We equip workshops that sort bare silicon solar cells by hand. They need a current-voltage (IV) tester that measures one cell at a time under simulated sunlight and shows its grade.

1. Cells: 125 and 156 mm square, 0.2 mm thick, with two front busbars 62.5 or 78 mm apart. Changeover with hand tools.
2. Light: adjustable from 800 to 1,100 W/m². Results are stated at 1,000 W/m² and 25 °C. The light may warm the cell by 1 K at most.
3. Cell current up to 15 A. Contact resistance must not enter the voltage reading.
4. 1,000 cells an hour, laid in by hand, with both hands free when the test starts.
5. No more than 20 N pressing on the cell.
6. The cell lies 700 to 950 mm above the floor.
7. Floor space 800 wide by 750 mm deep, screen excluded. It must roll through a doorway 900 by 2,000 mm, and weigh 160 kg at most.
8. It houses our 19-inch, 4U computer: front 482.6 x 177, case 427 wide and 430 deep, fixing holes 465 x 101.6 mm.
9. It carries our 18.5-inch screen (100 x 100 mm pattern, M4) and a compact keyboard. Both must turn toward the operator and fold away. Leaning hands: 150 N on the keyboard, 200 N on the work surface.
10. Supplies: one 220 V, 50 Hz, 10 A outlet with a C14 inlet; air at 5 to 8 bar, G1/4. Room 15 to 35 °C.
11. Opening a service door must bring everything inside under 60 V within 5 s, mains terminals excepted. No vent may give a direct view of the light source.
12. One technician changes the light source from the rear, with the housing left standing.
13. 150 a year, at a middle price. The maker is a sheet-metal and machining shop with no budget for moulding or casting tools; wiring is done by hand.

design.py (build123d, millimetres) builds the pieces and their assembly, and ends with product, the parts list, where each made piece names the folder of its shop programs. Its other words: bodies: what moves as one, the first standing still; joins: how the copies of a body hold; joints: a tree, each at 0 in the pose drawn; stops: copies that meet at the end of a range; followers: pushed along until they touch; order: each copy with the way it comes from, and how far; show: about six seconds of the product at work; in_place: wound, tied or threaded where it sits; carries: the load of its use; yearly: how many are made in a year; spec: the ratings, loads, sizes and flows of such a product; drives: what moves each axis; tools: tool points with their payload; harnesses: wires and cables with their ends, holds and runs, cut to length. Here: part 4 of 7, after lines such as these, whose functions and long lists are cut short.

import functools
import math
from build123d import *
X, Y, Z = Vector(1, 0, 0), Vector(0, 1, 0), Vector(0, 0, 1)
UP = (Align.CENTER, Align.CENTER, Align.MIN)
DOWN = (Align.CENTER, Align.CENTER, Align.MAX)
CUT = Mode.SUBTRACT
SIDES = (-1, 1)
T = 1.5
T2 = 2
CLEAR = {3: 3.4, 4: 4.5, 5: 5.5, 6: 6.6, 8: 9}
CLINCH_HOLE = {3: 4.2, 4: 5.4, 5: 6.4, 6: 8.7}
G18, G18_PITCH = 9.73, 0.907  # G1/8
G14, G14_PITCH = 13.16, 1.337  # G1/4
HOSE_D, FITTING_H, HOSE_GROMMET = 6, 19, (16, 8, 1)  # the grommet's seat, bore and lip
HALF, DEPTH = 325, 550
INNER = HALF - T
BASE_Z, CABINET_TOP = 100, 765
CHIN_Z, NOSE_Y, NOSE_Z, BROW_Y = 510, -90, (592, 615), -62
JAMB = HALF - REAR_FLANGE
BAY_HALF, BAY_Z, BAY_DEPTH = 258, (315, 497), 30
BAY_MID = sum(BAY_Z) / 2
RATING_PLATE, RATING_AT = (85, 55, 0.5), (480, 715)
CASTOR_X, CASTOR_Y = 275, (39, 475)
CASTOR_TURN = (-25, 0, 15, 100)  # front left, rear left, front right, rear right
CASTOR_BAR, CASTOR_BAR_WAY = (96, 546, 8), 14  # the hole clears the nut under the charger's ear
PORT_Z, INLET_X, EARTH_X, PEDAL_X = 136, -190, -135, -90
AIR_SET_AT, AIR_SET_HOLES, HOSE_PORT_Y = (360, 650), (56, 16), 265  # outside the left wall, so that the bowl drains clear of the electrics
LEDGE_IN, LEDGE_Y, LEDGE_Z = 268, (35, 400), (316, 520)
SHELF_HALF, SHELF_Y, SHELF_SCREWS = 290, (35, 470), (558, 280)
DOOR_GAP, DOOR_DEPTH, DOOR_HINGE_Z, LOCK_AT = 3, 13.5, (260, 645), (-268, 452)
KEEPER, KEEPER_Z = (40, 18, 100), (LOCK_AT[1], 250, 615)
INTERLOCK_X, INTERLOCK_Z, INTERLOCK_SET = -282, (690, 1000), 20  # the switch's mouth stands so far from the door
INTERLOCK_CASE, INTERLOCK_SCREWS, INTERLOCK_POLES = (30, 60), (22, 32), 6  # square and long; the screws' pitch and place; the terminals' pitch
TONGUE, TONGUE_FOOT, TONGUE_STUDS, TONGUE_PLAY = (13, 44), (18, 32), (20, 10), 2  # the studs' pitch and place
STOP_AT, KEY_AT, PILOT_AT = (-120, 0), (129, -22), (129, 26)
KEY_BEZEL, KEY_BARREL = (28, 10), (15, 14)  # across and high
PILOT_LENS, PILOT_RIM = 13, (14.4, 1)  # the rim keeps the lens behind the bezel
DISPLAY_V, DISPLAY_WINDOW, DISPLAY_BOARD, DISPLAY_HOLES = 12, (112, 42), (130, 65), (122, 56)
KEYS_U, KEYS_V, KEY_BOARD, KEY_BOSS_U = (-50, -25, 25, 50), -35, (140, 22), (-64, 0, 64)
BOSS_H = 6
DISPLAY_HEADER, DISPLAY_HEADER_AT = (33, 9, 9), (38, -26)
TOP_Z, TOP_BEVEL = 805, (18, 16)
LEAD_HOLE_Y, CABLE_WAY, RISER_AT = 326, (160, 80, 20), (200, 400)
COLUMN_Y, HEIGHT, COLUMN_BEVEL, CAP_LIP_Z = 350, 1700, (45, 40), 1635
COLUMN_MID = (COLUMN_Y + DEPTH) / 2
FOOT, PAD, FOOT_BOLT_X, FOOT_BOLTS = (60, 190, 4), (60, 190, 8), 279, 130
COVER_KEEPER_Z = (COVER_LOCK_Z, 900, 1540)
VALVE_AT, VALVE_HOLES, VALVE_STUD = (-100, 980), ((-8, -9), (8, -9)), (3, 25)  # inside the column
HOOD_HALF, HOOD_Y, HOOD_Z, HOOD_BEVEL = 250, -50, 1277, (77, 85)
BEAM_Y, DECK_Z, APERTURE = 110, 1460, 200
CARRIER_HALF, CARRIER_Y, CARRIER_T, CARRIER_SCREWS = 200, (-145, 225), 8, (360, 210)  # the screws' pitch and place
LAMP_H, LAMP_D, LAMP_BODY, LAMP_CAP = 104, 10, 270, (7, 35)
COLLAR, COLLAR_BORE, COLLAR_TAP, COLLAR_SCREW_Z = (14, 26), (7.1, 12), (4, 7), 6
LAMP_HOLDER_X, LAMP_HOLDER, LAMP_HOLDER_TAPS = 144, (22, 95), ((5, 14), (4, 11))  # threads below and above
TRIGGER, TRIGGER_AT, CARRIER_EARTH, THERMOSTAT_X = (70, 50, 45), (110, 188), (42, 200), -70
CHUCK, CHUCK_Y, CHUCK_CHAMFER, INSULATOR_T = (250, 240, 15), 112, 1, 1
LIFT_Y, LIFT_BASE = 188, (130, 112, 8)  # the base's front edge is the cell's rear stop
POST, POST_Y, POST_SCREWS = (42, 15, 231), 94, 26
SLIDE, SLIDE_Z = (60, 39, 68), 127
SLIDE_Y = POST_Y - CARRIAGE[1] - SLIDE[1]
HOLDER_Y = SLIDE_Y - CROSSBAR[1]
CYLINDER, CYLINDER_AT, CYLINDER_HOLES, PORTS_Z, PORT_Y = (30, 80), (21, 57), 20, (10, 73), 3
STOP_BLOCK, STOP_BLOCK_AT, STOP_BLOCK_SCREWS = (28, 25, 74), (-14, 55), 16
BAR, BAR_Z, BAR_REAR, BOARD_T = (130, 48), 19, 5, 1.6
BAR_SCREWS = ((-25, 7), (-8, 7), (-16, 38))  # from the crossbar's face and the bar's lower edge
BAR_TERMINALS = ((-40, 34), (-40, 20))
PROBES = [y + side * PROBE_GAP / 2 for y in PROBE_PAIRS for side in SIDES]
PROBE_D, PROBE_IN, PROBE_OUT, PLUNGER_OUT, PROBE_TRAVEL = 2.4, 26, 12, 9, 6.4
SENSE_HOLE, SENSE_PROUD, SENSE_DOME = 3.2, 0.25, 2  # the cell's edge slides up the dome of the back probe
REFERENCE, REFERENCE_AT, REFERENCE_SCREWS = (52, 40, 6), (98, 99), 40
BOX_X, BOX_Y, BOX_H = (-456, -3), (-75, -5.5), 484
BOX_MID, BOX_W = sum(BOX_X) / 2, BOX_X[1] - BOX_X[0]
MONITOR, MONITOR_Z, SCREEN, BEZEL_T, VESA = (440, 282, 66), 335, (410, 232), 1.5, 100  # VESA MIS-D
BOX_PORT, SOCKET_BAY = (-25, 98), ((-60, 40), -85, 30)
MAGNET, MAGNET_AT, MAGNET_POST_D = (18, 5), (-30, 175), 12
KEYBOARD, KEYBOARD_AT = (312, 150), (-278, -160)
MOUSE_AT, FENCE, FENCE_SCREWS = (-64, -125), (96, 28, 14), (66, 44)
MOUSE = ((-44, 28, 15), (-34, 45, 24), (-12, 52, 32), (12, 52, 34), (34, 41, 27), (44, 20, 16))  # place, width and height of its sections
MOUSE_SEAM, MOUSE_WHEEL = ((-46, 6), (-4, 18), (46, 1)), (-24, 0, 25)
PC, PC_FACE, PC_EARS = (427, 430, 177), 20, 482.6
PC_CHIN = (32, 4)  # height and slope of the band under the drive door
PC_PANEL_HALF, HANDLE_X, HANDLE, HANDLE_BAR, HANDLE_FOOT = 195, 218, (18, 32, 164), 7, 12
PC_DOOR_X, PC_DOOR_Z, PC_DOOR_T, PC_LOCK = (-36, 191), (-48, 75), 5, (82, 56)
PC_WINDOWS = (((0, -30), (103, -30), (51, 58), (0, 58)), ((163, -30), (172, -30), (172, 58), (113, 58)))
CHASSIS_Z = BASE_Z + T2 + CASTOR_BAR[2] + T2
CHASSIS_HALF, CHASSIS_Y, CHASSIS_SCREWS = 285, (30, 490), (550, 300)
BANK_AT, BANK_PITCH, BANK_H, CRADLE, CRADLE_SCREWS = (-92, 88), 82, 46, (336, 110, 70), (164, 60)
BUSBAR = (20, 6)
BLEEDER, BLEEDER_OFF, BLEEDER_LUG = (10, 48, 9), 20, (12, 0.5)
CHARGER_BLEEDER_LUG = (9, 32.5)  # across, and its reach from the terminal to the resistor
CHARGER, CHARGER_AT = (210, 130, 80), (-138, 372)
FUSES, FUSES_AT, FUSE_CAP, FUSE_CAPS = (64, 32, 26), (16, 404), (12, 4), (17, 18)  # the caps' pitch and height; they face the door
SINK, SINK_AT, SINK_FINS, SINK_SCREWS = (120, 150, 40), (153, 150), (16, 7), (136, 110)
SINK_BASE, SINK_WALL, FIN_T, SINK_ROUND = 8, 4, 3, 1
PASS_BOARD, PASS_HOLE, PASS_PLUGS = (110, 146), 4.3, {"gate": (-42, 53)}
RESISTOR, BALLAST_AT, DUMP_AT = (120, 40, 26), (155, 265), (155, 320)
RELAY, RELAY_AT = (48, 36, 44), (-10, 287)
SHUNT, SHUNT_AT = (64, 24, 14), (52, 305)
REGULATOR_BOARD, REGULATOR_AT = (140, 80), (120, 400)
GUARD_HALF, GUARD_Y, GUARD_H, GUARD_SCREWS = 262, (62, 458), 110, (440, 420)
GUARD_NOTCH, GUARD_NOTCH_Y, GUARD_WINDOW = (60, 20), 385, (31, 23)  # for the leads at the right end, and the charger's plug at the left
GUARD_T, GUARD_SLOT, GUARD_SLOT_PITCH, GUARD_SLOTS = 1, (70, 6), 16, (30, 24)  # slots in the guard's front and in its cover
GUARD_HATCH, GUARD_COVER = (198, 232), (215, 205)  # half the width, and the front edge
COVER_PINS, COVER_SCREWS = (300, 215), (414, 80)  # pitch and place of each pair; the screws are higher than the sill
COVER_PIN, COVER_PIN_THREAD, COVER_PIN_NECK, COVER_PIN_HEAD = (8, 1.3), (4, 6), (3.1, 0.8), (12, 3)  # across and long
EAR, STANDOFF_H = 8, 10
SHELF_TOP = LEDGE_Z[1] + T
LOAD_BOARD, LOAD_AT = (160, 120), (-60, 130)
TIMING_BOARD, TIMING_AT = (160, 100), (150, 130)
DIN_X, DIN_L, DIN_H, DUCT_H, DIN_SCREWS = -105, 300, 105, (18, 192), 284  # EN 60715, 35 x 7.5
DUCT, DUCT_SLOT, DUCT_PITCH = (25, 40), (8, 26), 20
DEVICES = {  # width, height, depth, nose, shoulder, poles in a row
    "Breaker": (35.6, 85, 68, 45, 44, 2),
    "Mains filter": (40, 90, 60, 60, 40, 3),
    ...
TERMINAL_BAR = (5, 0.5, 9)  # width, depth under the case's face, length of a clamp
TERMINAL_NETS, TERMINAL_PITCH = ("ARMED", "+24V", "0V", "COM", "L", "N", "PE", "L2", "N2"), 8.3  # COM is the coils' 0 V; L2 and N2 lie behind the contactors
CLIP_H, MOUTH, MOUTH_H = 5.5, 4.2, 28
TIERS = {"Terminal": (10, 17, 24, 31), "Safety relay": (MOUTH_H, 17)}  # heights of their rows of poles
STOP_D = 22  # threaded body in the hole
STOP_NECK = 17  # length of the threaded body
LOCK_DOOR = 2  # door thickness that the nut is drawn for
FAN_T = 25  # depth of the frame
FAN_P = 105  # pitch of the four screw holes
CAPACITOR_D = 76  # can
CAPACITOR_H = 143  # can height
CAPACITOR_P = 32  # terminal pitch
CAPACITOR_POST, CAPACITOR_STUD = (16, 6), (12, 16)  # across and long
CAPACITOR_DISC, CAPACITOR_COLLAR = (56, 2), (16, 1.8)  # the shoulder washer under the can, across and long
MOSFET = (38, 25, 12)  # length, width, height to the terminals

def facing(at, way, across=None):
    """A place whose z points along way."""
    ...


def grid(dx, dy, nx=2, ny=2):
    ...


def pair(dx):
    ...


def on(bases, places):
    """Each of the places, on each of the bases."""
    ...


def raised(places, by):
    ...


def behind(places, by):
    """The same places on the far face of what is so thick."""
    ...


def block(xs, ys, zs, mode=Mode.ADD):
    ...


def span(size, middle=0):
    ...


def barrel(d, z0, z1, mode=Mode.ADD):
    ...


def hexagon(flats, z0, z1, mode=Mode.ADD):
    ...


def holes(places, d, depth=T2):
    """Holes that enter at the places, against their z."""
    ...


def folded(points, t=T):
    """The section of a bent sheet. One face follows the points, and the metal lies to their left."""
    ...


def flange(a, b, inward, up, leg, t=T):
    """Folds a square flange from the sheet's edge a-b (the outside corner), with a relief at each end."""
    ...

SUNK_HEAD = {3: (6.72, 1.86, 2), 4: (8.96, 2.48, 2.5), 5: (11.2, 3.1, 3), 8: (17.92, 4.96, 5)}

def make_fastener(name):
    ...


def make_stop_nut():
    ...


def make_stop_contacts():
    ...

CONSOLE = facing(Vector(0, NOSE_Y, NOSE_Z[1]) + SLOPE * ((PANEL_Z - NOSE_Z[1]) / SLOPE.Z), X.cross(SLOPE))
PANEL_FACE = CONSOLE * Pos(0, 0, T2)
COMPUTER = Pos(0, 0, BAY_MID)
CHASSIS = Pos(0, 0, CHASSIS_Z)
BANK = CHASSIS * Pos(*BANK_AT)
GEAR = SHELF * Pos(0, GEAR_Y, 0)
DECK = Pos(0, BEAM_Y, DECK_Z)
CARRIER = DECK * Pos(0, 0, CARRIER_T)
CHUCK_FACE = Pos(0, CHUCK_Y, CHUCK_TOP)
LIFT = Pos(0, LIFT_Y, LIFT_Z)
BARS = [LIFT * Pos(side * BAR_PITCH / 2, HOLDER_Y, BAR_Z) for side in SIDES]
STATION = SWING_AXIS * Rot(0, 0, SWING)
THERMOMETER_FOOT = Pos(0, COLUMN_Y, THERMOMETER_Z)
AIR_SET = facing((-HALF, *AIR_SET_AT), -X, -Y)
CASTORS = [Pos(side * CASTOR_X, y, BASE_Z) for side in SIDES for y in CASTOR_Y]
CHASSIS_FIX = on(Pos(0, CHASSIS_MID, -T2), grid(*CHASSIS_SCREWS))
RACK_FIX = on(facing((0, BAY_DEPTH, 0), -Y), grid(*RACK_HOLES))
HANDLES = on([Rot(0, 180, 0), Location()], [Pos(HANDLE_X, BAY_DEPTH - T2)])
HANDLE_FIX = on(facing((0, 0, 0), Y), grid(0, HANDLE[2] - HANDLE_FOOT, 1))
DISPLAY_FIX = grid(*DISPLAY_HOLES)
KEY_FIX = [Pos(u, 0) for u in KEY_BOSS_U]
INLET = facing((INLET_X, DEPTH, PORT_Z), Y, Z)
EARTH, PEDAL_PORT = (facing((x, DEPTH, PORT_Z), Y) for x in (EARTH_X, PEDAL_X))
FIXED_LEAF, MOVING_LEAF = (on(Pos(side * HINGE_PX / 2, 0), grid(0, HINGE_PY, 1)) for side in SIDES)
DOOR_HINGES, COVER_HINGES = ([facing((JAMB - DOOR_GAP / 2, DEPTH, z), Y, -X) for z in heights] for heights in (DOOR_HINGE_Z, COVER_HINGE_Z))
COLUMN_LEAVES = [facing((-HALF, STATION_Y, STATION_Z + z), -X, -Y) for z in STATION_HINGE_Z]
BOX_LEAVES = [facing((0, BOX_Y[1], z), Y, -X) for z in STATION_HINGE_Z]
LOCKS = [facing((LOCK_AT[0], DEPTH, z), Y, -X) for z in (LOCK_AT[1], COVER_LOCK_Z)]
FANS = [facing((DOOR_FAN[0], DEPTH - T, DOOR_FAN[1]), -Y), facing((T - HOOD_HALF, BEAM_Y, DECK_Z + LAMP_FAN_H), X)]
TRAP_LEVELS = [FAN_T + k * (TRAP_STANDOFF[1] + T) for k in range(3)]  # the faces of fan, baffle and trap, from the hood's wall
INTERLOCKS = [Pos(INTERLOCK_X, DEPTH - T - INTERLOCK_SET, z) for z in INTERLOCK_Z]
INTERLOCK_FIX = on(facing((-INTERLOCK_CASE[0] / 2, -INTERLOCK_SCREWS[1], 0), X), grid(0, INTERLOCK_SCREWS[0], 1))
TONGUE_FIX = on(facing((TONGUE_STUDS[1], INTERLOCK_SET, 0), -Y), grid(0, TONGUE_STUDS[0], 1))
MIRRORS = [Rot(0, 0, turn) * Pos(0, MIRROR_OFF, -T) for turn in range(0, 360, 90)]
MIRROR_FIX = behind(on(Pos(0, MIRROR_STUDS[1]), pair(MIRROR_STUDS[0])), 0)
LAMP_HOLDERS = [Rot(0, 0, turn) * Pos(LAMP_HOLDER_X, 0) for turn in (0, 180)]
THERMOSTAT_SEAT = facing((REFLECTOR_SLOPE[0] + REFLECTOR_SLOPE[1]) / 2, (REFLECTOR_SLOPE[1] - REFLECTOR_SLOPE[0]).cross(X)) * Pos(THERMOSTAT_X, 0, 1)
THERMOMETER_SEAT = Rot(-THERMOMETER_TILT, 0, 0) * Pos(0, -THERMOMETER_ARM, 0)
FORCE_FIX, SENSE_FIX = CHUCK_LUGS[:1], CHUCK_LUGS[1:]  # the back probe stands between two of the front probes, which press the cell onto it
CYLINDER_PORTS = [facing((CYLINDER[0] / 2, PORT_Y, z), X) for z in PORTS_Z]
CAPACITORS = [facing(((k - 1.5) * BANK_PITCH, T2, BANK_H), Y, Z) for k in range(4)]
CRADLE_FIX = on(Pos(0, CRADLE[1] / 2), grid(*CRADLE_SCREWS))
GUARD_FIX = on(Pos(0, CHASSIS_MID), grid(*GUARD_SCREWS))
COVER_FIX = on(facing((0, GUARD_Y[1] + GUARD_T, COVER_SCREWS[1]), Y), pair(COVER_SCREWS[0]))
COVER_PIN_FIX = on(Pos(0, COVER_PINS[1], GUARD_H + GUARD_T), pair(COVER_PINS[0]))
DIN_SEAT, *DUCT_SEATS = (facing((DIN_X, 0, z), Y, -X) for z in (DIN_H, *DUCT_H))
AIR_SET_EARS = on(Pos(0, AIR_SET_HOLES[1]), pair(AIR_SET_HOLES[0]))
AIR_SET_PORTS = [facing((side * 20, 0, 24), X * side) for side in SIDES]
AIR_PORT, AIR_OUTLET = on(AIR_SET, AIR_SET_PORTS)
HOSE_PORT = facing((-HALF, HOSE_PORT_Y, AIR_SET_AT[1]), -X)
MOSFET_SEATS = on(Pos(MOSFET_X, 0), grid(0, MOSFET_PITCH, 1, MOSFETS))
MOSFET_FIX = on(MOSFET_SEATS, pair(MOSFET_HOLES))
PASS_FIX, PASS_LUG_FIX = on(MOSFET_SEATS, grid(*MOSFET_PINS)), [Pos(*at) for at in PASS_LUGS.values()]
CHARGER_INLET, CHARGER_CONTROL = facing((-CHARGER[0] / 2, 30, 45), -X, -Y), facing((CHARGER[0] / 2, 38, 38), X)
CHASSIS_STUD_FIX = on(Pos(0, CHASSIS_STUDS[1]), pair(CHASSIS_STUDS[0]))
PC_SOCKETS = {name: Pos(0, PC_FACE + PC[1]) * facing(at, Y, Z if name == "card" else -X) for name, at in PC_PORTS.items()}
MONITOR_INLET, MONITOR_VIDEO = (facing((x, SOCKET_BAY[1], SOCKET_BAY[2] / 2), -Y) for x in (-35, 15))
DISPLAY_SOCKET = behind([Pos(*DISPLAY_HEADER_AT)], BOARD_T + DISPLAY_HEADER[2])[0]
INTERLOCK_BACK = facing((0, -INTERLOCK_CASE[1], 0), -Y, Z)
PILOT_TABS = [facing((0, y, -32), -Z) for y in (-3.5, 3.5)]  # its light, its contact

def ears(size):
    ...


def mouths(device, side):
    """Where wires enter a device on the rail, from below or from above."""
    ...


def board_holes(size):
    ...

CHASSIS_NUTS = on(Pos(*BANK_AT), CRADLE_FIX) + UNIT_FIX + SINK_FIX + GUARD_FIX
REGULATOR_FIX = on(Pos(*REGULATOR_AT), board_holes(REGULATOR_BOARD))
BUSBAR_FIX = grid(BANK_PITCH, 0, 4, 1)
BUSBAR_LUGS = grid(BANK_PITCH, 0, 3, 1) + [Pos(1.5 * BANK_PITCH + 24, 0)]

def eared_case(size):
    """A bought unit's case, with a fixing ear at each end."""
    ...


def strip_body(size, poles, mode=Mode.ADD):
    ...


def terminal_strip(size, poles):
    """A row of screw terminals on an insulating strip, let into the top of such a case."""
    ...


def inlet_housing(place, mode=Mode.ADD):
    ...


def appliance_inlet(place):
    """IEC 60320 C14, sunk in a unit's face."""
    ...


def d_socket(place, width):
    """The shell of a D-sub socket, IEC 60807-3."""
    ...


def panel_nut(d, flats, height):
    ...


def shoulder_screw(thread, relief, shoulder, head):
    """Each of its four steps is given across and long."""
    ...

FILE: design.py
def make_tray_magnet():
    with BuildPart() as magnet:
        barrel(MAGNET[0], -MAGNET[1], 0)
        CounterSinkHole(CLEAR[4] / 2, SUNK_HEAD[4][0] / 2, counter_sink_angle=90)
    return magnet.part


def make_monitor():
    width, height, depth = MONITOR
    with BuildPart() as case:
        block(span(width), span(height), (depth - 22, depth))
        fillet(case.edges().filter_by(Axis.Z), 3)
        with BuildSketch(Plane.XY.offset(depth - 22)):
            RectangleRounded(340, 210, 30)
        extrude(amount=22 - depth, taper=20)
        block(span(SCREEN[0]), span(SCREEN[1], 6), (depth - BEZEL_T, depth), CUT)
        block(span(SCREEN[0] + 8), span(SCREEN[1] + 8, 6), (depth - 2 * BEZEL_T, depth - BEZEL_T), CUT)
        with Locations((151, 13 - height / 2, depth)), GridLocations(21, 0, 5, 1):  # menu keys
            Box(10, 5, 1.5, align=UP)
        with Locations((204, 15 - height / 2, depth)):  # power light
            barrel(4, 0, 1)
        block(SOCKET_BAY[0], (-height, SOCKET_BAY[1]), (0, SOCKET_BAY[2]), CUT)  # the sockets face down
        appliance_inlet(MONITOR_INLET)
        with Locations(MONITOR_VIDEO):
            Box(14, 4.6, 9, align=DOWN, mode=CUT)
        holes(behind(grid(VESA, VESA), 0), 4, 10)
    return case.part


def make_screen():
    with BuildPart() as screen:
        block(span(SCREEN[0] + 4), span(SCREEN[1] + 4, 6), (MONITOR[2] - 2 * BEZEL_T, MONITOR[2] - BEZEL_T))
    return screen.part


def make_keyboard():
    width, depth = KEYBOARD
    rows = ([1.25, 1, 1, 1, 4.75, 1, 1, 1, 1, 1, 1], [2] + [1] * 13, [1.75] + [1] * 11 + [2.25], [1.5] + [1] * 12 + [1.5], [1] * 13 + [2], [1] * 15)
    deck = Plane(Pos(0, 0, 17) * Rot(3, 0, 0))
    with BuildPart() as board:
        Box(width, depth, 25, align=UP)
        fillet(board.edges().filter_by(Axis.Z), 5)
        split(bisect_by=deck, keep=Keep.BOTTOM)
        with BuildSketch(deck):
            for j, row in enumerate(rows):
                for k, units in enumerate(row):
                    with Locations((19 * (sum(row[:k]) + units / 2 - 7.5), 20 * (j - 2.7))):
                        Rectangle(19 * units - 4, 15)
        extrude(amount=5)
    return board.part


def mouse_half(mode):
    """Shell and base part along a seam that arches over the thumb's place."""
    with BuildPart() as half:
        for x, width, height in MOUSE:
            with BuildSketch(Plane.YZ.offset(x)):
                with BuildLine():
                    Bezier((-width / 2, 0), (-width / 2, height * 4 / 3), (width / 2, height * 4 / 3), (width / 2, 0))
                    Line((width / 2, 0), (-width / 2, 0))
                make_face()
        loft()
        with BuildSketch(Plane.XZ):
            with BuildLine():
                ThreePointArc(*MOUSE_SEAM)
                Polyline(MOUSE_SEAM[-1], (MOUSE_SEAM[-1][0], -1), (MOUSE_SEAM[0][0], -1), MOUSE_SEAM[0])
            make_face()
        extrude(amount=FENCE[1], both=True, mode=mode)
    return half.part


def make_mouse_base():
    return mouse_half(Mode.INTERSECT)


def make_mouse_shell():
    with BuildPart() as shell:
        add(mouse_half(CUT))
        block((MOUSE[0][0], -6), span(1), (20, 40), CUT)  # between the buttons
        with Locations(facing(MOUSE_WHEEL, Y)):
            barrel(13, -3, 3)
    return shell.part


# Computer

def make_computer():
    width, depth, height = PC
    (left, right), (low, high) = PC_DOOR_X, PC_DOOR_Z
    rear = PC_FACE + depth
    with BuildPart() as case:
        block(span(width), (BAY_DEPTH, rear), span(height))
        block(span(PC_EARS), (BAY_DEPTH - T2, BAY_DEPTH), span(height))
        with BuildSketch(Plane.YZ):
            Polygon((BAY_DEPTH, -height / 2), (BAY_DEPTH, height / 2), (PC_FACE, height / 2), (PC_FACE, PC_CHIN[0] - height / 2), (PC_FACE + PC_CHIN[1], -height / 2), align=None)
        extrude(amount=PC_PANEL_HALF, both=True)
        holes(raised(RACK_FIX, T2), 7)
        with BuildSketch(Plane.XZ.offset(-PC_FACE)):  # air intake
            with Locations((-111, 10)), GridLocations(13.5, 51, 9, 2):
                SlotOverall(40, 4.5, rotation=90)
        extrude(amount=-7, mode=CUT)
        block((left - 1, right + 1), (PC_FACE, PC_FACE + PC_DOOR_T), (low, high + 1), CUT)
        block((left + 20, right - 10), (PC_FACE, PC_FACE + 25), (low + 10, high - 8), CUT)  # drive bay
        with Locations(facing((0, PC_FACE + PC_DOOR_T / 2, low + PC_DOOR_T / 2), X)):
            barrel(3.1, left - 3.2, right + 3.2, CUT)
        with BuildSketch(Plane.XZ.offset(-rear)):  # supply fan, socket field and card slots
            with Locations((150, 20)):
                Circle(40)
            with Locations((20, -55)):
                Rectangle(158, 44)
            with Locations((-135, 0)), GridLocations(20, 0, 7, 1):
                Rectangle(13, 100)
        extrude(amount=2, mode=CUT)
        inlet_housing(PC_SOCKETS["mains"], CUT)
        d_socket(PC_SOCKETS["serial"], 16.9)
        d_socket(PC_SOCKETS["card"], 25.2)
        for name, across in (("usb", 12.5), ("video", 14)):
            with Locations(PC_SOCKETS[name]):
                Box(across, 5, 9, align=DOWN, mode=CUT)
        with Locations(*raised(on(HANDLES, HANDLE_FIX), T2)):
            CounterSinkHole(CLEAR[3] / 2, SUNK_HEAD[3][0] / 2, T2, 90)
    return case.part


def make_computer_inlet():
    with BuildPart() as inlet:
        inlet_housing(Location())
        appliance_inlet(Location())
    return inlet.part


def make_computer_handle():
    width, reach, height = HANDLE
    with BuildPart() as handle:
        with BuildSketch(Plane.YZ) as loop:
            for out, half, bevel, mode in ((reach, height / 2, 14, Mode.ADD), (reach - HANDLE_BAR, height / 2 - HANDLE_FOOT, 8, CUT)):
                Polygon((0, -half), (0, half), (bevel - out, half), (-out, half - bevel), (-out, bevel - half), (bevel - out, -half), align=None, mode=mode)
            fillet(loop.vertices().sort_by(Axis.X)[:8], 8)
        extrude(amount=width / 2, both=True)
        block((PC_PANEL_HALF - HANDLE_X, -width / 2), (PC_FACE + T2 - BAY_DEPTH, 0), span(PC[2]))  # trim strip beside the front panel
        holes(HANDLE_FIX, 3, 8)
    return handle.part


def make_handle_screw():
    return make_fastener("ISO10642 M3x8")


def window(k):
    with BuildSketch(Plane.XZ.offset(-PC_FACE)) as outline:
        Polygon(*PC_WINDOWS[k], align=None)
    return outline.sketch


def make_drive_door():
    (left, right), (low, high) = PC_DOOR_X, PC_DOOR_Z
    with BuildPart() as door:
        block(PC_DOOR_X, (PC_FACE, PC_FACE + PC_DOOR_T), (low + PC_DOOR_T / 2, high))
        with Locations(facing((0, PC_FACE + PC_DOOR_T / 2, low + PC_DOOR_T / 2), X)):
            barrel(PC_DOOR_T - 0.4, left, right)
            barrel(3, left - 3, right + 3)
        for k in (0, 1):
            extrude(window(k), -PC_DOOR_T, mode=CUT)
        holes([facing((PC_LOCK[0], PC_FACE, PC_LOCK[1]), -Y)], 12, PC_DOOR_T)
    return door.part


def make_wide_pane():
    with BuildPart() as pane:
        extrude(window(0), -2)
    return pane.part


def make_narrow_pane():
    with BuildPart() as pane:
        extrude(window(1), -2)
    return pane.part


def make_drive_lock():
    with BuildPart() as lock:
        barrel(19, 0, 4)
        chamfer(lock.edges().sort_by(Axis.Z)[-1], 1.5)
        barrel(12, -15, 0)
        block(span(2), span(9), (0, 4), CUT)
    return lock.part


def make_drive_lock_nut():
    return panel_nut(12, 15, 3)


# Console

def make_display():
    with BuildPart() as module:
        Box(*DISPLAY_BOARD, BOARD_T, align=DOWN)
        Box(DISPLAY_WINDOW[0] + 2, DISPLAY_WINDOW[1] + 4, BOSS_H - 0.2, align=UP)
        holes(DISPLAY_FIX, 3.2)
        with Locations(DISPLAY_SOCKET):  # box header, 20 pins
            Box(*DISPLAY_HEADER, align=DOWN)
            Box(30.6, 6.4, 6.6, align=DOWN, mode=CUT)
    return module.part


def make_display_glass():
    with BuildPart() as glass:
        block(span(DISPLAY_WINDOW[0] - 1), span(DISPLAY_WINDOW[1] - 1), (BOSS_H - 0.2, BOSS_H + 1.5))
    return glass.part


def make_panel_boss():
    with BuildPart() as boss:
        barrel(5, -BOSS_H, 0)
        barrel(3, -BOSS_H, -1, CUT)
    return boss.part


def bare_board(size, fixings, hole=3.2):
    with BuildPart() as board:
        with BuildSketch():
            RectangleRounded(*size, 2)
            with Locations(*fixings):
                Circle(hole / 2, mode=CUT)
        extrude(amount=BOARD_T)
    return board.part


def make_key_board():
    return bare_board(KEY_BOARD, KEY_FIX)


def make_menu_switch():
    with BuildPart() as switch:
        Box(6, 6, 3.5, align=UP)
        barrel(3.6, 1.5, 3.5, CUT)
    return switch.part


def make_menu_key():
    with BuildPart() as key:
        barrel(6, 4.5, BOSS_H + T2 + 1.5)
        fillet(key.edges().sort_by(Axis.Z)[-1], 1)
        barrel(3.5, 1.75, 4.5)
    return key.part


def make_key_switch():
    with BuildPart() as head:
        barrel(KEY_BEZEL[0], 0, KEY_BEZEL[1])
        fillet(head.edges().sort_by(Axis.Z)[-1], 3)
        barrel(STOP_D, -STOP_NECK, 0)
        barrel(KEY_BARREL[0] + 0.2, 0, KEY_BEZEL[1], CUT)
    return head.part


def make_key_plug():
    with BuildPart() as plug:
        barrel(KEY_BARREL[0], 0, KEY_BARREL[1])
        chamfer(plug.edges().sort_by(Axis.Z)[-1], 1)
        block(span(2), span(8), (2, KEY_BARREL[1]), CUT)
    return plug.part


def make_key_nut():
    return make_stop_nut()


def make_key_contacts():
    return make_stop_contacts()


def make_pilot_lamp():
    with BuildPart() as lamp:
        barrel(20, 0, 5)
        fillet(lamp.edges().sort_by(Axis.Z)[-1], 3)
        barrel(16, -32, 0)
        barrel(PILOT_LENS + 0.1, 0, 5, CUT)
        barrel(PILOT_RIM[0] + 0.1, 0, PILOT_RIM[1], CUT)
        with Locations(*on(PILOT_TABS, pair(8))):
            Box(0.5, 2.8, 7, align=UP)
    return lamp.part


def make_pilot_lens():  # pressed, it resets the safety relay
    with BuildPart() as lens:
        barrel(PILOT_LENS, 0, 5.5)
        barrel(PILOT_RIM[0], 0, PILOT_RIM[1])
        fillet(lens.edges().sort_by(Axis.Z)[-1], 0.5)
    return lens.part


def make_pilot_nut():
    return panel_nut(16, 19, 4)


# Flash supply

def make_flash_chassis():
    front, rear = CHASSIS_Y
    with BuildPart() as chassis:
        extrude(Plane.YZ * folded([(front, 12), (front, -T2), (rear, -T2), (rear, 12)], T2), CHASSIS_HALF, both=True)
        holes(raised(CHASSIS_FIX, T2), CLEAR[5])
        holes(CHASSIS_NUTS, CLINCH_HOLE[4])
        holes(REGULATOR_FIX, CLINCH_HOLE[3])
        holes(CHASSIS_STUD_FIX, 4)
    return chassis.part

def make_capacitor_cradle():
    width, depth, height = CRADLE
    with BuildPart() as cradle:
        extrude(Plane.YZ * folded([(0, height), (0, 0), (depth, 0), (depth, 30)], T2), width / 2, both=True)
        holes(CAPACITORS, CAPACITOR_COLLAR[0] + 0.2)
        holes(raised(CAPACITORS, depth), CAPACITOR_D + 0.2, 2 * T2)
        holes(raised(CRADLE_FIX, T2), CLEAR[4])
    return cradle.part


def make_busbar():
    with BuildPart() as bar:
        block((-1.5 * BANK_PITCH - 12, 1.5 * BANK_PITCH + 34), span(BUSBAR[0]), (-BUSBAR[1], 0))
        holes(BUSBAR_FIX, CLEAR[6], BUSBAR[1])
        holes(BUSBAR_LUGS, 5, BUSBAR[1])
    return bar.part


def make_bleed_resistor():
    with BuildPart() as body:
        with Locations((-BLEEDER_OFF, 0, 3)):
            Box(*BLEEDER, align=UP)
    return body.part


def make_bleed_lug():
    d, thick = BLEEDER_LUG
    with BuildPart() as lug:
        with BuildSketch():
            Circle(d / 2)
            Rectangle(BLEEDER_OFF, d - 2, align=(Align.MAX, Align.CENTER))
            Circle(CLEAR[6] / 2, mode=CUT)
        extrude(amount=thick)
        block(span(thick, -BLEEDER_OFF), span(d - 2), (0, 3))
    return lug.part


def sink_section(skim=0):
    """The extruded section, with that much stock on the transistors' face."""
    width, _, height = SINK
    hanging, standing = (Align.CENTER, Align.MAX), (Align.CENTER, Align.MIN)
    with BuildSketch() as section:
        with Locations((0, height + skim)):
            Rectangle(width, SINK_BASE + skim, align=hanging)
        with Locations((0, height)), GridLocations(SINK_FINS[0], 0, SINK_FINS[1], 1):
            Rectangle(FIN_T, height - 3, align=hanging)
        with Locations(*pair(width - SINK_WALL)):
            Rectangle(SINK_WALL, height, align=standing)
        with Locations(*ears(SINK)):
            Rectangle(2 * EAR, SINK_WALL, align=standing)
        fillet(section.vertices().filter_by_position(Axis.Y, 0, height - 1), SINK_ROUND)
    return section.sketch


def make_heat_sink():
    with BuildPart() as sink:
        extrude(Plane.XZ * sink_section(), SINK[1] / 2, both=True)
        holes(raised(grid(*SINK_SCREWS), SINK_WALL), CLEAR[4], SINK_WALL)
        holes(raised(MOSFET_FIX, SINK[2]), 4, SINK_BASE)
    return sink.part


def make_pass_board():
    return bare_board(PASS_BOARD, PASS_FIX + PASS_LUG_FIX, PASS_HOLE)


def make_charger():
    with BuildPart() as unit:
        eared_case(CHARGER)
        strip_body(CHARGER, 2, CUT)
        inlet_housing(CHARGER_INLET, CUT)
        with Locations(CHARGER_CONTROL):
            Box(12.5, 5.9, 6, align=DOWN, mode=CUT)
        for side in SIDES:
            with Locations((0, side * CHARGER[1] / 2, CHARGER[2] / 2)), GridLocations(12, 0, 15, 1):
                Box(4, 4, 50, mode=CUT)
    return unit.part


def make_charger_inlet():
    return make_computer_inlet()


def make_charger_terminals():
    with BuildPart() as strip:
        terminal_strip(CHARGER, 2)
    return strip.part


def make_charger_bleeder():
    """It empties the charger's own output, which the dump relay cuts off."""
    width, length, height = BLEEDER
    with BuildPart() as body:
        block(span(length), span(width), (BLEEDER_LUG[1], BLEEDER_LUG[1] + height))
    return body.part


def make_charger_bleeder_lug():
    across, reach = CHARGER_BLEEDER_LUG
    with BuildPart() as lug:
        with BuildSketch():
            Circle(across / 2)
            Rectangle(reach, 6, align=(Align.MIN, Align.CENTER))
            Circle(CLEAR[4] / 2, mode=CUT)
        extrude(amount=BLEEDER_LUG[1])
    return lug.part


def make_fuse_block():
    with BuildPart() as unit:
        eared_case(FUSES)
        terminal_strip(FUSES, 4)
        with Locations(*on(facing((FUSES[0] / 2, 0, FUSE_CAPS[1]), X), pair(FUSE_CAPS[0]))):  # each fuse comes out with its slotted cap
            barrel(FUSE_CAP[0], 0, FUSE_CAP[1])
            block(span(1.2), span(FUSE_CAP[0]), span(3, FUSE_CAP[1]), CUT)
    return unit.part


def make_ballast_resistor():
    with BuildPart() as unit:
        eared_case(RESISTOR)
        strip_body(RESISTOR, 2, CUT)
        with Locations(*[(0, side * RESISTOR[1] / 2, z) for side in SIDES for z in (8, 14, 20)]):
            Box(RESISTOR[0], 8, 3, mode=CUT)
    return unit.part


def make_ballast_terminals():
    with BuildPart() as strip:
        terminal_strip(RESISTOR, 2)
    return strip.part


def make_dump_resistor():
    return make_ballast_resistor()


def make_dump_terminals():
    return make_ballast_terminals()


def make_dump_relay():
    with BuildPart() as unit:
        eared_case(RELAY)
        terminal_strip(RELAY, 3)  # break, make, common
    return unit.part


def make_shunt():
    with BuildPart() as unit:
        eared_case(SHUNT)
        terminal_strip(SHUNT, 4)
    return unit.part


def make_regulator_board():
    return bare_board(REGULATOR_BOARD, board_holes(REGULATOR_BOARD))


def guard_slots(count, y):
    with BuildSketch(Plane.XZ.offset(-y)) as slots:
        with Locations((0, GUARD_H / 2)), GridLocations(GUARD_SLOT_PITCH, 0, count, 1):
            SlotOverall(*GUARD_SLOT, rotation=90)
    extrude(slots.sketch, 2 * GUARD_T, both=True, mode=CUT)


def make_bank_guard():
    (front, rear), (half, hatch) = GUARD_Y, GUARD_HATCH
    top = GUARD_H + GUARD_T
    with BuildPart() as guard:
        extrude(Plane.YZ * folded([(front - 22, 0), (front, 0), (front, GUARD_H), (rear, GUARD_H), (rear, 0), (rear + 22, 0)], GUARD_T), GUARD_HALF - 2.5, both=True)
        guard_slots(GUARD_SLOTS[0], front)
        with BuildSketch(), Locations((0, rear)):  # the hatch takes in the rear wall
            RectangleRounded(2 * half, 2 * (rear - hatch), 6)
        extrude(amount=top, mode=CUT)
        holes(raised(GUARD_FIX, GUARD_T), CLEAR[4])
        holes(COVER_FIX + COVER_PIN_FIX, CLINCH_HOLE[4])
        for side in SIDES:  # end walls
            flange((side * GUARD_HALF, front + 1.5, top), (side * GUARD_HALF, rear - 1.5, top), X * -side, -Z, GUARD_H, GUARD_T)
        with BuildSketch(Plane.YZ.offset(GUARD_HALF)), Locations((GUARD_NOTCH_Y, 0)):
            RectangleRounded(GUARD_NOTCH[0], 2 * GUARD_NOTCH[1], 6)
        extrude(amount=-GUARD_T, mode=CUT)
        with BuildSketch(Plane(Pos(*CHARGER_AT) * CHARGER_INLET)):
            RectangleRounded(*GUARD_WINDOW, 3)
        extrude(amount=GUARD_HALF, mode=CUT)
    return guard.part


def make_guard_cover():
    """With its two screws out it slides off its pins and comes out over the sill, and lays open fuses, regulator board and busbars."""
    (half, front), rear, top = GUARD_COVER, GUARD_Y[1] + GUARD_T, GUARD_H + GUARD_T
    with BuildPart() as cover:
        extrude(Plane.YZ * folded([(front, top), (rear, top), (rear, 3 * GUARD_T)], GUARD_T), half, both=True)
        guard_slots(GUARD_SLOTS[1], rear)
        holes(raised(COVER_FIX, GUARD_T), CLEAR[4])
        with BuildSketch(Plane.XY.offset(top)), Locations(*pair(COVER_PINS[0])):
            SlotCenterPoint((0, front), (0, COVER_PINS[1]), COVER_PIN[0] + 1)
        extrude(amount=GUARD_T, mode=CUT)
    return cover.part


def make_cover_pin():
    return shoulder_screw(COVER_PIN_THREAD, COVER_PIN_NECK, COVER_PIN, COVER_PIN_HEAD)


# Controls and air

def make_load_board():
    return bare_board(LOAD_BOARD, board_holes(LOAD_BOARD))


def make_timing_board():
    return bare_board(TIMING_BOARD, board_holes(TIMING_BOARD))


def make_device_rail():
    with BuildPart() as rail:
        extrude(Plane.YZ * folded([(-17.5, 6.5), (-13.5, 6.5), (-13.5, 0), (13.5, 0), (13.5, 6.5), (17.5, 6.5)], 1), DIN_L / 2, both=True)
        holes(raised(pair(DIN_SCREWS), 1), CLEAR[4])
    return rail.part


def make_wire_duct():
    width, height = DUCT
    with BuildPart() as duct:
        Box(DIN_L, width, height, align=UP)
        block(span(DIN_L), span(width - 3), (1, height - 1.5), CUT)
        with Locations((0, 0, 22)), GridLocations(DUCT_PITCH, 0, DIN_L // DUCT_PITCH - 1, 1):
            Box(DUCT_SLOT[0], width, DUCT_SLOT[1], mode=CUT)
        holes(raised(pair(DIN_SCREWS), 1), CLEAR[4])
        holes(raised(pair(DIN_SCREWS), height), 10)
    return duct.part


def rail_case(name):
    """A stepped case with its rail clip and wire mouths. Returns the height of its face."""
    width, height, depth, nose, shoulder, poles = DEVICES[name]
    Box(width, height, shoulder + CLIP_H, align=UP)
    Box(width, nose, depth + CLIP_H, align=UP)
    block(span(width), span(32), (0, CLIP_H), CUT)
    block(span(width), span(35.1), (CLIP_H - 1.05, CLIP_H), CUT)
    if poles:
        holes(mouths(name, -1) + mouths(name, 1), MOUTH, 8)
    return depth + CLIP_H


def screw_wells(name):
    """The wells in the shoulders, through which a driver reaches the terminal screws."""
    width, height, _, nose, shoulder, poles = DEVICES[name]
    holes(raised(grid(width / poles, (height + nose) / 2, poles), shoulder + CLIP_H), MOUTH, 8)


def make_breaker():
    with BuildPart() as breaker:
        face = rail_case("Breaker")
        screw_wells("Breaker")
        block(span(30), span(18), (face - 3, face), CUT)
        block(span(28), span(6, 5), (face - 3, face + 8))  # toggle
    return breaker.part


def make_mains_filter():
    with BuildPart() as unit:
        rail_case("Mains filter")
        screw_wells("Mains filter")
    return unit.part


def make_contactor():
    with BuildPart() as contactor:
        face = rail_case("Contactor")
        screw_wells("Contactor")
        block(span(14), span(10), (face - 4, face), CUT)
        block(span(10), span(4), (face - 4, face))  # end of the contact carrier
    return contactor.part


def make_control_supply():
    width, _, _, nose, *_ = DEVICES["Control supply"]
    with BuildPart() as supply:
        face = rail_case("Control supply")
        screw_wells("Control supply")
        with Locations((0, 0, face - 20)), GridLocations(width / 8, nose, 7, 2):
            Box(2, 4, 28, mode=CUT)  # vents
        holes(raised(pair(14), face), 4, 2)  # lamp and voltage adjuster
    return supply.part


def make_safety_relay():
    with BuildPart() as relay:
        face = rail_case("Safety relay")
        screw_wells("Safety relay")
        holes(raised(grid(0, 8, 1, 3), face), 3, 1)  # lamps for the supply and the two channels
    return relay.part


def current_bar(earthed, mode=Mode.ADD):
    """A distribution terminal's two rows of clamps and the bar between them. The earth terminal's has two feet on the rail."""
    width, sunk, clamp = TERMINAL_BAR
    length = DEVICES["Terminal"][1] - 2 * sunk
    low, high = min(TIERS["Terminal"]) - 3, max(TIERS["Terminal"]) + 3
    middle = (low + high) / 2
    block(span(width), span(length), span(2, middle), mode)
    for side in SIDES:
        block(span(width), span(clamp, side * (length - clamp) / 2), (low, high), mode)
        if earthed:
            block(span(width), span(3, side * 16), (CLIP_H, middle), mode)


def terminal_case(earthed):
    with BuildPart() as case:
        face = rail_case("Terminal")
        holes(raised(grid(0, 9, 1, 4), face), 3, 4)  # test points
        current_bar(earthed, CUT)
    return case.part


def terminal_bar(earthed):
    with BuildPart() as bar:
        current_bar(earthed)
        holes(mouths("Terminal", -1) + mouths("Terminal", 1), MOUTH, 8)
    return bar.part


def make_terminal():
    return terminal_case(False)


def make_terminal_bar():
    return terminal_bar(False)


def make_earth_terminal():
    return terminal_case(True)


def make_earth_terminal_bar():
    return terminal_bar(True)


def make_end_clamp():
    with BuildPart() as clamp:
        face = rail_case("End clamp")
        holes(raised(HERE, face), 5, 12)  # well of the clamping screw
    return clamp.part


def make_air_regulator():
    with BuildPart() as unit:
        Box(AIR_SET_HOLES[0] + 14, 2 * AIR_SET_HOLES[1] + 12, 4, align=UP)
        block(span(40), span(40), (4, 44))
        barrel(40, 48, 64)  # gauge
        barrel(12, 44, 48)
        with Locations(facing((0, 0, 24), Y)):
            barrel(30, 20, 58)  # knob
            barrel(34, -72, -20)  # bowl
            barrel(8, -82, -72)  # drain
        holes(raised(AIR_SET_EARS, 4), CLEAR[4], 4)
        holes(AIR_SET_PORTS, G18, 8)
        holes(AIR_SET_PORTS, 5, 20)
    return unit.part


def make_air_fitting():
    with BuildPart() as fitting:
        barrel(G18, -6, 0)
        hexagon(13, 0, 5)
        barrel(12, 5, FITTING_H - 2.5)
        barrel(10, FITTING_H - 2.5, FITTING_H)
        barrel(HOSE_D + 0.2, 2, FITTING_H, CUT)
        Hole(2)
    return fitting.part


def make_silencer():
    with BuildPart() as silencer:
        barrel(G18, -6, 0)
        hexagon(12, 0, 4)
        with Locations((0, 0, 4)):
            Cone(5, 4, 14, align=UP)
    return silencer.part


def make_air_inlet():
    with BuildPart() as adapter:
        hexagon(17, 0, 14)
        barrel(G18, -6, 0)
        barrel(G14, 3, 14, CUT)
        Hole(2.5)
    return adapter.part


def make_valve_stud():
    with BuildPart() as stud:
        barrel(VALVE_STUD[0], 0, VALVE_STUD[1])
    return stud.part


def make_interlock():
    """As the tongue leaves, it turns a cam that forces both contacts open. Nothing but the tongue closes them."""
    side, length = INTERLOCK_CASE
    with BuildPart() as switch:
        block(span(side), (-length, 0), span(side))
        fillet(switch.edges().filter_by(Axis.Y), 1)
        block(span(T2 + 2 * TONGUE_PLAY), (INTERLOCK_SET - TONGUE[1] - TONGUE_PLAY, 0), span(TONGUE[0] + 2 * TONGUE_PLAY), CUT)
        holes(raised(INTERLOCK_FIX, side), CLEAR[4], side)
        holes(on(INTERLOCK_BACK, grid(INTERLOCK_POLES, 0, 4, 1)), MOUTH, 8)
    return switch.part


def make_interlock_tongue():
    (width, length), (reach, height) = TONGUE, TONGUE_FOOT
    tip = INTERLOCK_SET - length
    with BuildPart() as tongue:
        extrude(folded([(reach, INTERLOCK_SET), (-T2 / 2, INTERLOCK_SET), (-T2 / 2, tip)], T2), width / 2, both=True)
        block((2 * T2, reach), (INTERLOCK_SET - T2, INTERLOCK_SET), span(height))
        block(span(T2), (tip + 3, tip + 11), span(width - 6), CUT)  # the cam catches here
        holes(raised(TONGUE_FIX, T2), CLEAR[4])
    return tongue.part


# Places of all copies, by piece
HERE = [Location()]
HALF_TURN = Rot(0, 0, 180)
FORKS = [place * Rot(0, 0, turn) for place, turn in zip(CASTORS, CASTOR_TURN)]
SHELVES = [Pos(0, 0, z + T) for z in LEDGE_Z]
STOP_BUTTON, KEY_SWITCH, PILOT = (PANEL_FACE * Pos(*at) for at in (STOP_AT, KEY_AT, PILOT_AT))
DISPLAY, KEYPAD = CONSOLE * Pos(0, DISPLAY_V), CONSOLE * Pos(0, KEYS_V)
BOSSES = on(DISPLAY, DISPLAY_FIX) + on(KEYPAD, KEY_FIX)
MENU_KEYS = [KEYPAD * Pos(u, 0, -BOSS_H) for u in KEYS_U]
CAN_SEATS = on(BANK, CAPACITORS)
CANS = raised(CAN_SEATS, CAPACITOR_DISC[1])
BLOWERS = behind(FANS, -FAN_T)  # struts inward: both fans draw through their filters
DRIVE_LOCK = COMPUTER * facing((PC_LOCK[0], PC_FACE, PC_LOCK[1]), -Y)
BANK_FACE = BANK * facing((0, T2 + CAPACITOR_DISC[1] + CAPACITOR_H + CAPACITOR_POST[1] + BUSBAR[1], BANK_H), Y)
BUSBARS = [BANK_FACE * Pos(0, -side * CAPACITOR_P / 2) for side in SIDES]
SINK_FACE = CHASSIS * Pos(*SINK_AT, SINK[2])
PASS_FACE = SINK_FACE * Pos(0, 0, MOSFET[2] + BOARD_T)
TRANSISTOR_PARTS = ["Transistor plate", "Transistor case", "Transistor terminals"]
TERMINAL_X = {net: -64.2 - TERMINAL_PITCH * k for k, net in enumerate(TERMINAL_NETS)}
PLAIN_TERMINALS = [net for net in TERMINAL_NETS if net != "PE"]
FEET = [HALF_TURN * Pos(FOOT_BOLT_X, 0), Pos(FOOT_BOLT_X, 0)]
LAMP = CARRIER * facing((0, 0, LAMP_H), X)
ELECTRODES = raised([LAMP], LAMP_BODY / 2) + behind([LAMP], LAMP_BODY / 2)
COLLARS = raised(ELECTRODES, LAMP_CAP[1] - COLLAR_BORE[1])
LAMP_CLIPS = raised(on(CARRIER, LAMP_HOLDERS), LAMP_HOLDER[1])
MIRROR_STUD_FIX = on(on(DECK, MIRRORS), MIRROR_FIX)
THERMOSTAT = CARRIER * THERMOSTAT_SEAT
THERMOSTAT_PARTS = ["Thermostat cap", "Thermostat body", "Thermostat tabs", "Thermostat bracket"]
THERMOMETER = THERMOMETER_FOOT * THERMOMETER_SEAT
REFERENCE_CELL = CHUCK_FACE * Pos(*REFERENCE_AT)
SENSE_PROBE = CHUCK_FACE * SENSE_FIX[0] * Pos(0, 0, PROBE_OUT + PLUNGER_OUT - CHUCK[2] - SENSE_PROUD)
COIL = CARRIER * Pos(*TRIGGER_AT)
TRAP_FACES = [FANS[1] * Pos(0, 0, level) for level in TRAP_LEVELS]
LIFT_POST, LIFT_CYLINDER, LIFT_STOP = LIFT * Pos(0, POST_Y), LIFT * Pos(*CYLINDER_AT), LIFT * Pos(*STOP_BLOCK_AT)
RUNNER = LIFT_POST * facing((0, 0, SLIDE_Z), -Y)
LIFT_SLIDE, LIFT_CROSSBAR = LIFT * Pos(0, SLIDE_Y, SLIDE_Z), LIFT * Pos(0, HOLDER_Y, SLIDE_Z)
THROTTLES = on(LIFT_CYLINDER, CYLINDER_PORTS)
BAR_FACES = [[bar * facing((side * BOARD_T / 2, *at), X * side) for bar, side in zip(BARS, SIDES) for at in spots] for spots in (BAR_SCREWS, BAR_TERMINALS)]
ALL_PROBES = on(BARS, [Pos(0, y) for y in PROBES])
DOOR_LEAF_FIX, COVER_LEAF_FIX = (on(hinges, FIXED_LEAF) + on(hinges, MOVING_LEAF) for hinges in (DOOR_HINGES, COVER_HINGES))
BOX_LEAF_FIX = on(COLUMN_LEAVES, FIXED_LEAF) + on(on(STATION, BOX_LEAVES), MOVING_LEAF)
MONITOR_BACK = STATION * facing((BOX_MID, BOX_Y[1] - T, MONITOR_Z), -Y)


def on_rail(*spots):
    return [GEAR * DIN_SEAT * Pos(x, 0, 2) for x in spots]


def mount(at, normal, along=Z):
    """A place on a face, with its y along the wires."""
    return facing(at, normal, along.cross(normal))


def mounts(name, normal, along, *spots):
    return {f"{name} {k}": mount(at, normal, along) for k, at in enumerate(spots, 1)}


# Tie mounts and earth studs, by the piece that carries them
WALL_Y, RISER_Y = COLUMN_Y + T, 497
FLANGE_X, FLANGE_Z = (-254, 0, 70, 150, 228, 254), [z + T - 9 for z in LEDGE_Z]
CARRIED = {
    "Tie mount": {
        "Cabinet floor": mounts("pedal", Z, X, *[(x, 515, BASE_Z + T2) for x in (160, 70, -20)]),
        "Castor bar-1": {"entry": mount((-272, 505, CHASSIS_Z - T2), Z, X)},
        "Cabinet front": mounts("console", Y, X, *[(x, NOSE_Y + T, NOSE_Z[0] + 12) for x in (-190, -60, 70)]),
        "Left side": mounts("mains", X, Z, *[(-INNER, RISER_Y, z) for z in (260, 355, 450)]) | mounts("loop", X, Y, *[(-INNER, y, 690) for y in (310, 205, 100, -5)]),
        "Right side": mounts("riser", -X, Z, *[(INNER, RISER_Y, z) for z in (260, 355, 450, 595)]) | {"door post": mount((JAMB + 12, DEPTH - T, 540), -Y)},
        "Rear door": {"door": mount((250, DEPTH - T, 330), -Y)},
        "Flash chassis": mounts("chassis", Z, Y, *[(248, y, CHASSIS_Z) for y in (215, 330)]) | {"dump": mount((28, 328, CHASSIS_Z), Z, Y)}
                         | {"coil": mount((-2, 332, CHASSIS_Z), Z, Y), "trigger": mount((228, 380, CHASSIS_Z), Z, X), "control": mount((246, 402, CHASSIS_Z), Z, X)},
        "Charger": {"charger": mount((-48, 330, CHASSIS_Z + CHARGER[2]), Z, X)},
        "Computer shelf": mounts("lower flange", Y, Z, *[(x, SHELF_Y[1], FLANGE_Z[0]) for x in FLANGE_X[-2:]]),
        "Control shelf": mounts("flange", Y, Z, *[(x, SHELF_Y[1], FLANGE_Z[1]) for x in FLANGE_X])
                         | mounts("shelf", Z, Y, *[(x, 290, SHELF_TOP) for x in (-275, 110, 165)], (165, 395, SHELF_TOP)) | mounts("gear", Z, X, (222, 432, SHELF_TOP), (115, 428, SHELF_TOP))
                         | mounts("shelf side", Z, Y, *[(278, y, SHELF_TOP) for y in (240, 380)]) | mounts("shelf rear", Z, X, *[(x, 457, SHELF_TOP) for x in (190, 60)]),
        "Worktop": {"station": mount((-140, COLUMN_MID, TOP_Z), Z, X)} | mounts("worktop", -Z, Y, (0, LEAD_HOLE_Y - 38, TOP_Z - T), (55, LEAD_HOLE_Y, TOP_Z - T))
                   | {"valve lead": mount((95, LEAD_HOLE_Y, TOP_Z - T), -Z, Y)},
        "Lift post": mounts("post", Y, X, *[(0, LIFT_Y + POST_Y + POST[1], z) for z in (842, 892)]),
        "Column": {name: place for row, x, heights in (("fan", 40, (1220, 1080, 940)), ("sensor", 75, (1250, 1110, 970)), ("column", RISER_AT[0], (950, 1070, 1190, 1310)), ("interlock", -RISER_AT[0], (910,)),
                                                       ("heat", -20, (1310,)), ("upper fan", -270, (1500, 1370)), ("valve", 5, (960,)), ("air", -170, (925,)))
                   for name, place in mounts(row, Y, Z, *[(x, WALL_Y, z) for z in heights]).items()} | mounts("across", Y, X, *[(x, WALL_Y, 1275) for x in (-190, -60)]),
        "Left hood side": {"hood": mount((T - HOOD_HALF, 250, 1600), X, Y + Z)},
        "Lamp carrier": mounts("cathode", Z, X, *[(x, 272, DECK_Z + CARRIER_T) for x in (-140, -10)])
                        | {name: mount((x, 324, DECK_Z + CARRIER_T), Z, Y) for name, x in (("thermostat", -105), ("carrier", 24))},
        "Monitor box": {"box": STATION * mount((-75, BOX_Y[1] - T, BOX_PORT[1]), -Y, X)},
    },
    "Bond stud": {
        "Rear sill": {"sill": facing((-250, DEPTH - T, PORT_Z), -Y)},
        "Left side": {"left wall": facing((-INNER, 350, 190), X)},
        "Right side": {"right wall": facing((INNER, 435, 720), -X), "door post": facing((INNER, 522, 720), -X)},
        "Rear door": {"door": facing((250, DEPTH - T, 560), -Y)},
        "Worktop": {name: facing((x, 490, TOP_Z - T), -Z) for name, x in (("worktop left", -RISER_AT[0]), ("worktop right", RISER_AT[0]))},
        "Column": {"column foot": facing((-150, WALL_Y, 870), Y), "station": facing((-105, WALL_Y, 870), Y),
                   "cover post": facing((INNER, 522, 1300), -X), "column right": facing((120, WALL_Y, 1350), Y)},
        "Column cover": {"cover": facing((250, DEPTH - T, 1140), -Y)},
        "Hood deck": {"deck": facing((90, 280, DECK_Z - T), -Z)},
        "Monitor box": {"box": STATION * facing((-170, BOX_Y[1] - T, 160), -Y)},
    },
}
TIES, STUDS = ({name: place for places in hosts.values() for name, place in places.items()} for hosts in CARRIED.values())

AT = {
    "Cabinet floor": HERE,
    "Castor bar": on(Pos(0, DEPTH / 2, BASE_Z + T2 + CASTOR_BAR[2]), pair(2 * CASTOR_X)),
    **dict.fromkeys(["Cabinet front", "Right side", "Left side", "Rear sill", "Rear header", "Rear door"], HERE),
    "Ledge": on([Pos(0, sum(LEDGE_Y) / 2, z) for z in LEDGE_Z], [HALF_TURN * Pos(INNER, 0), Pos(INNER, 0)]),
    "Rack rail": on([COMPUTER * Rot(0, 180, 0), COMPUTER], [Pos(BAY_HALF, 0)]),
    "Bay sill": on([COMPUTER, COMPUTER * Rot(0, 180, 0)], [Pos(0, 0, BAY_Z[0] - BAY_MID)]),
    "Door keeper": [Pos(-INNER, DEPTH - DOOR_DEPTH, z) for z in KEEPER_Z + COVER_KEEPER_Z],
    "Rating plate": [facing((HALF, *RATING_AT), X)],
    "Castor plate": CASTORS,
    **dict.fromkeys(["Castor fork", "Castor wheel", "Castor pedal"], FORKS),
    **dict.fromkeys(["Hinge fixed leaf", "Hinge pin"], DOOR_HINGES + COLUMN_LEAVES + COVER_HINGES),
    "Hinge moving leaf": DOOR_HINGES + on(STATION, BOX_LEAVES) + COVER_HINGES,
    "Lock barrel": LOCKS,
    "Lock plug": on(LOCKS, [Rot(0, 0, 90)]),
    "Lock nut": raised(LOCKS, LOCK_DOOR - T),
    **dict.fromkeys(["Fan frame", "Fan rotor"], BLOWERS),
    "Fan guard": raised(FANS[:1], FAN_T),
    "Trap standoff": on(TRAP_FACES[:2], grid(FAN_P, FAN_P)),
    "Light baffle": [TRAP_FACES[1]],
    "Light trap": [TRAP_FACES[2]],
    **dict.fromkeys(["Dust filter base", "Dust filter mat", "Dust filter cap"], behind(FANS, T)),
    **dict.fromkeys(["Inlet body", "Inlet rocker"], [INLET]),
    **dict.fromkeys(["Pedal shell", "Pedal insert", "Pedal pins"], raised([PEDAL_PORT], -T)),
    "Pedal nut": raised([PEDAL_PORT], -T2),
    "Air inlet": [AIR_PORT],
    "Air regulator": [AIR_SET],
    "Hose grommet": [HOSE_PORT],
    **dict.fromkeys(["Switch bracket", "Interlock", "Interlock tongue"], INTERLOCKS),
    "Computer shelf": SHELVES[:1],
    "Control shelf": SHELVES[1:],

    "Control plate": [PANEL_FACE],
    **dict.fromkeys(["Stop body", "Stop head", "Stop nut", "Stop contacts"], [STOP_BUTTON]),
    **dict.fromkeys(["Key switch", "Key plug", "Key nut", "Key contacts"], [KEY_SWITCH]),
    **dict.fromkeys(["Pilot lamp", "Pilot lens"], [PILOT]),
    "Pilot nut": behind([PILOT], T2),
    "Panel boss": BOSSES,
    **dict.fromkeys(["Display", "Display glass"], raised([DISPLAY], -BOSS_H)),
    "Key board": raised([KEYPAD], -BOSS_H - BOARD_T),
    **dict.fromkeys(["Menu switch", "Menu key"], MENU_KEYS),
    **dict.fromkeys(["Computer", "Drive door", "Wide pane", "Narrow pane"], [COMPUTER]),
    "Computer inlet": [COMPUTER * PC_SOCKETS["mains"]],
    "Computer handle": on(COMPUTER, HANDLES),
    "Handle screw": raised(on(on(COMPUTER, HANDLES), HANDLE_FIX), T2),
    "Drive lock": [DRIVE_LOCK],
    "Drive lock nut": behind([DRIVE_LOCK], PC_DOOR_T),

    "Flash chassis": [CHASSIS],
    "Capacitor cradle": [BANK],
    **dict.fromkeys(["Capacitor can", "Capacitor sleeve", "Capacitor terminals"], CANS),
    "Capacitor insulator": CAN_SEATS,
    "Capacitor nut": behind(CAN_SEATS, T2),
    "Busbar": BUSBARS,
    "Bleed resistor": on(BANK_FACE, BUSBAR_FIX),
    "Bleed lug": [bar * place for place in BUSBAR_FIX for bar in BUSBARS],
    "Heat sink": [CHASSIS * Pos(*SINK_AT)],
    **dict.fromkeys(TRANSISTOR_PARTS, on(SINK_FACE, MOSFET_SEATS)),
    "Pass board": raised([PASS_FACE], -BOARD_T),
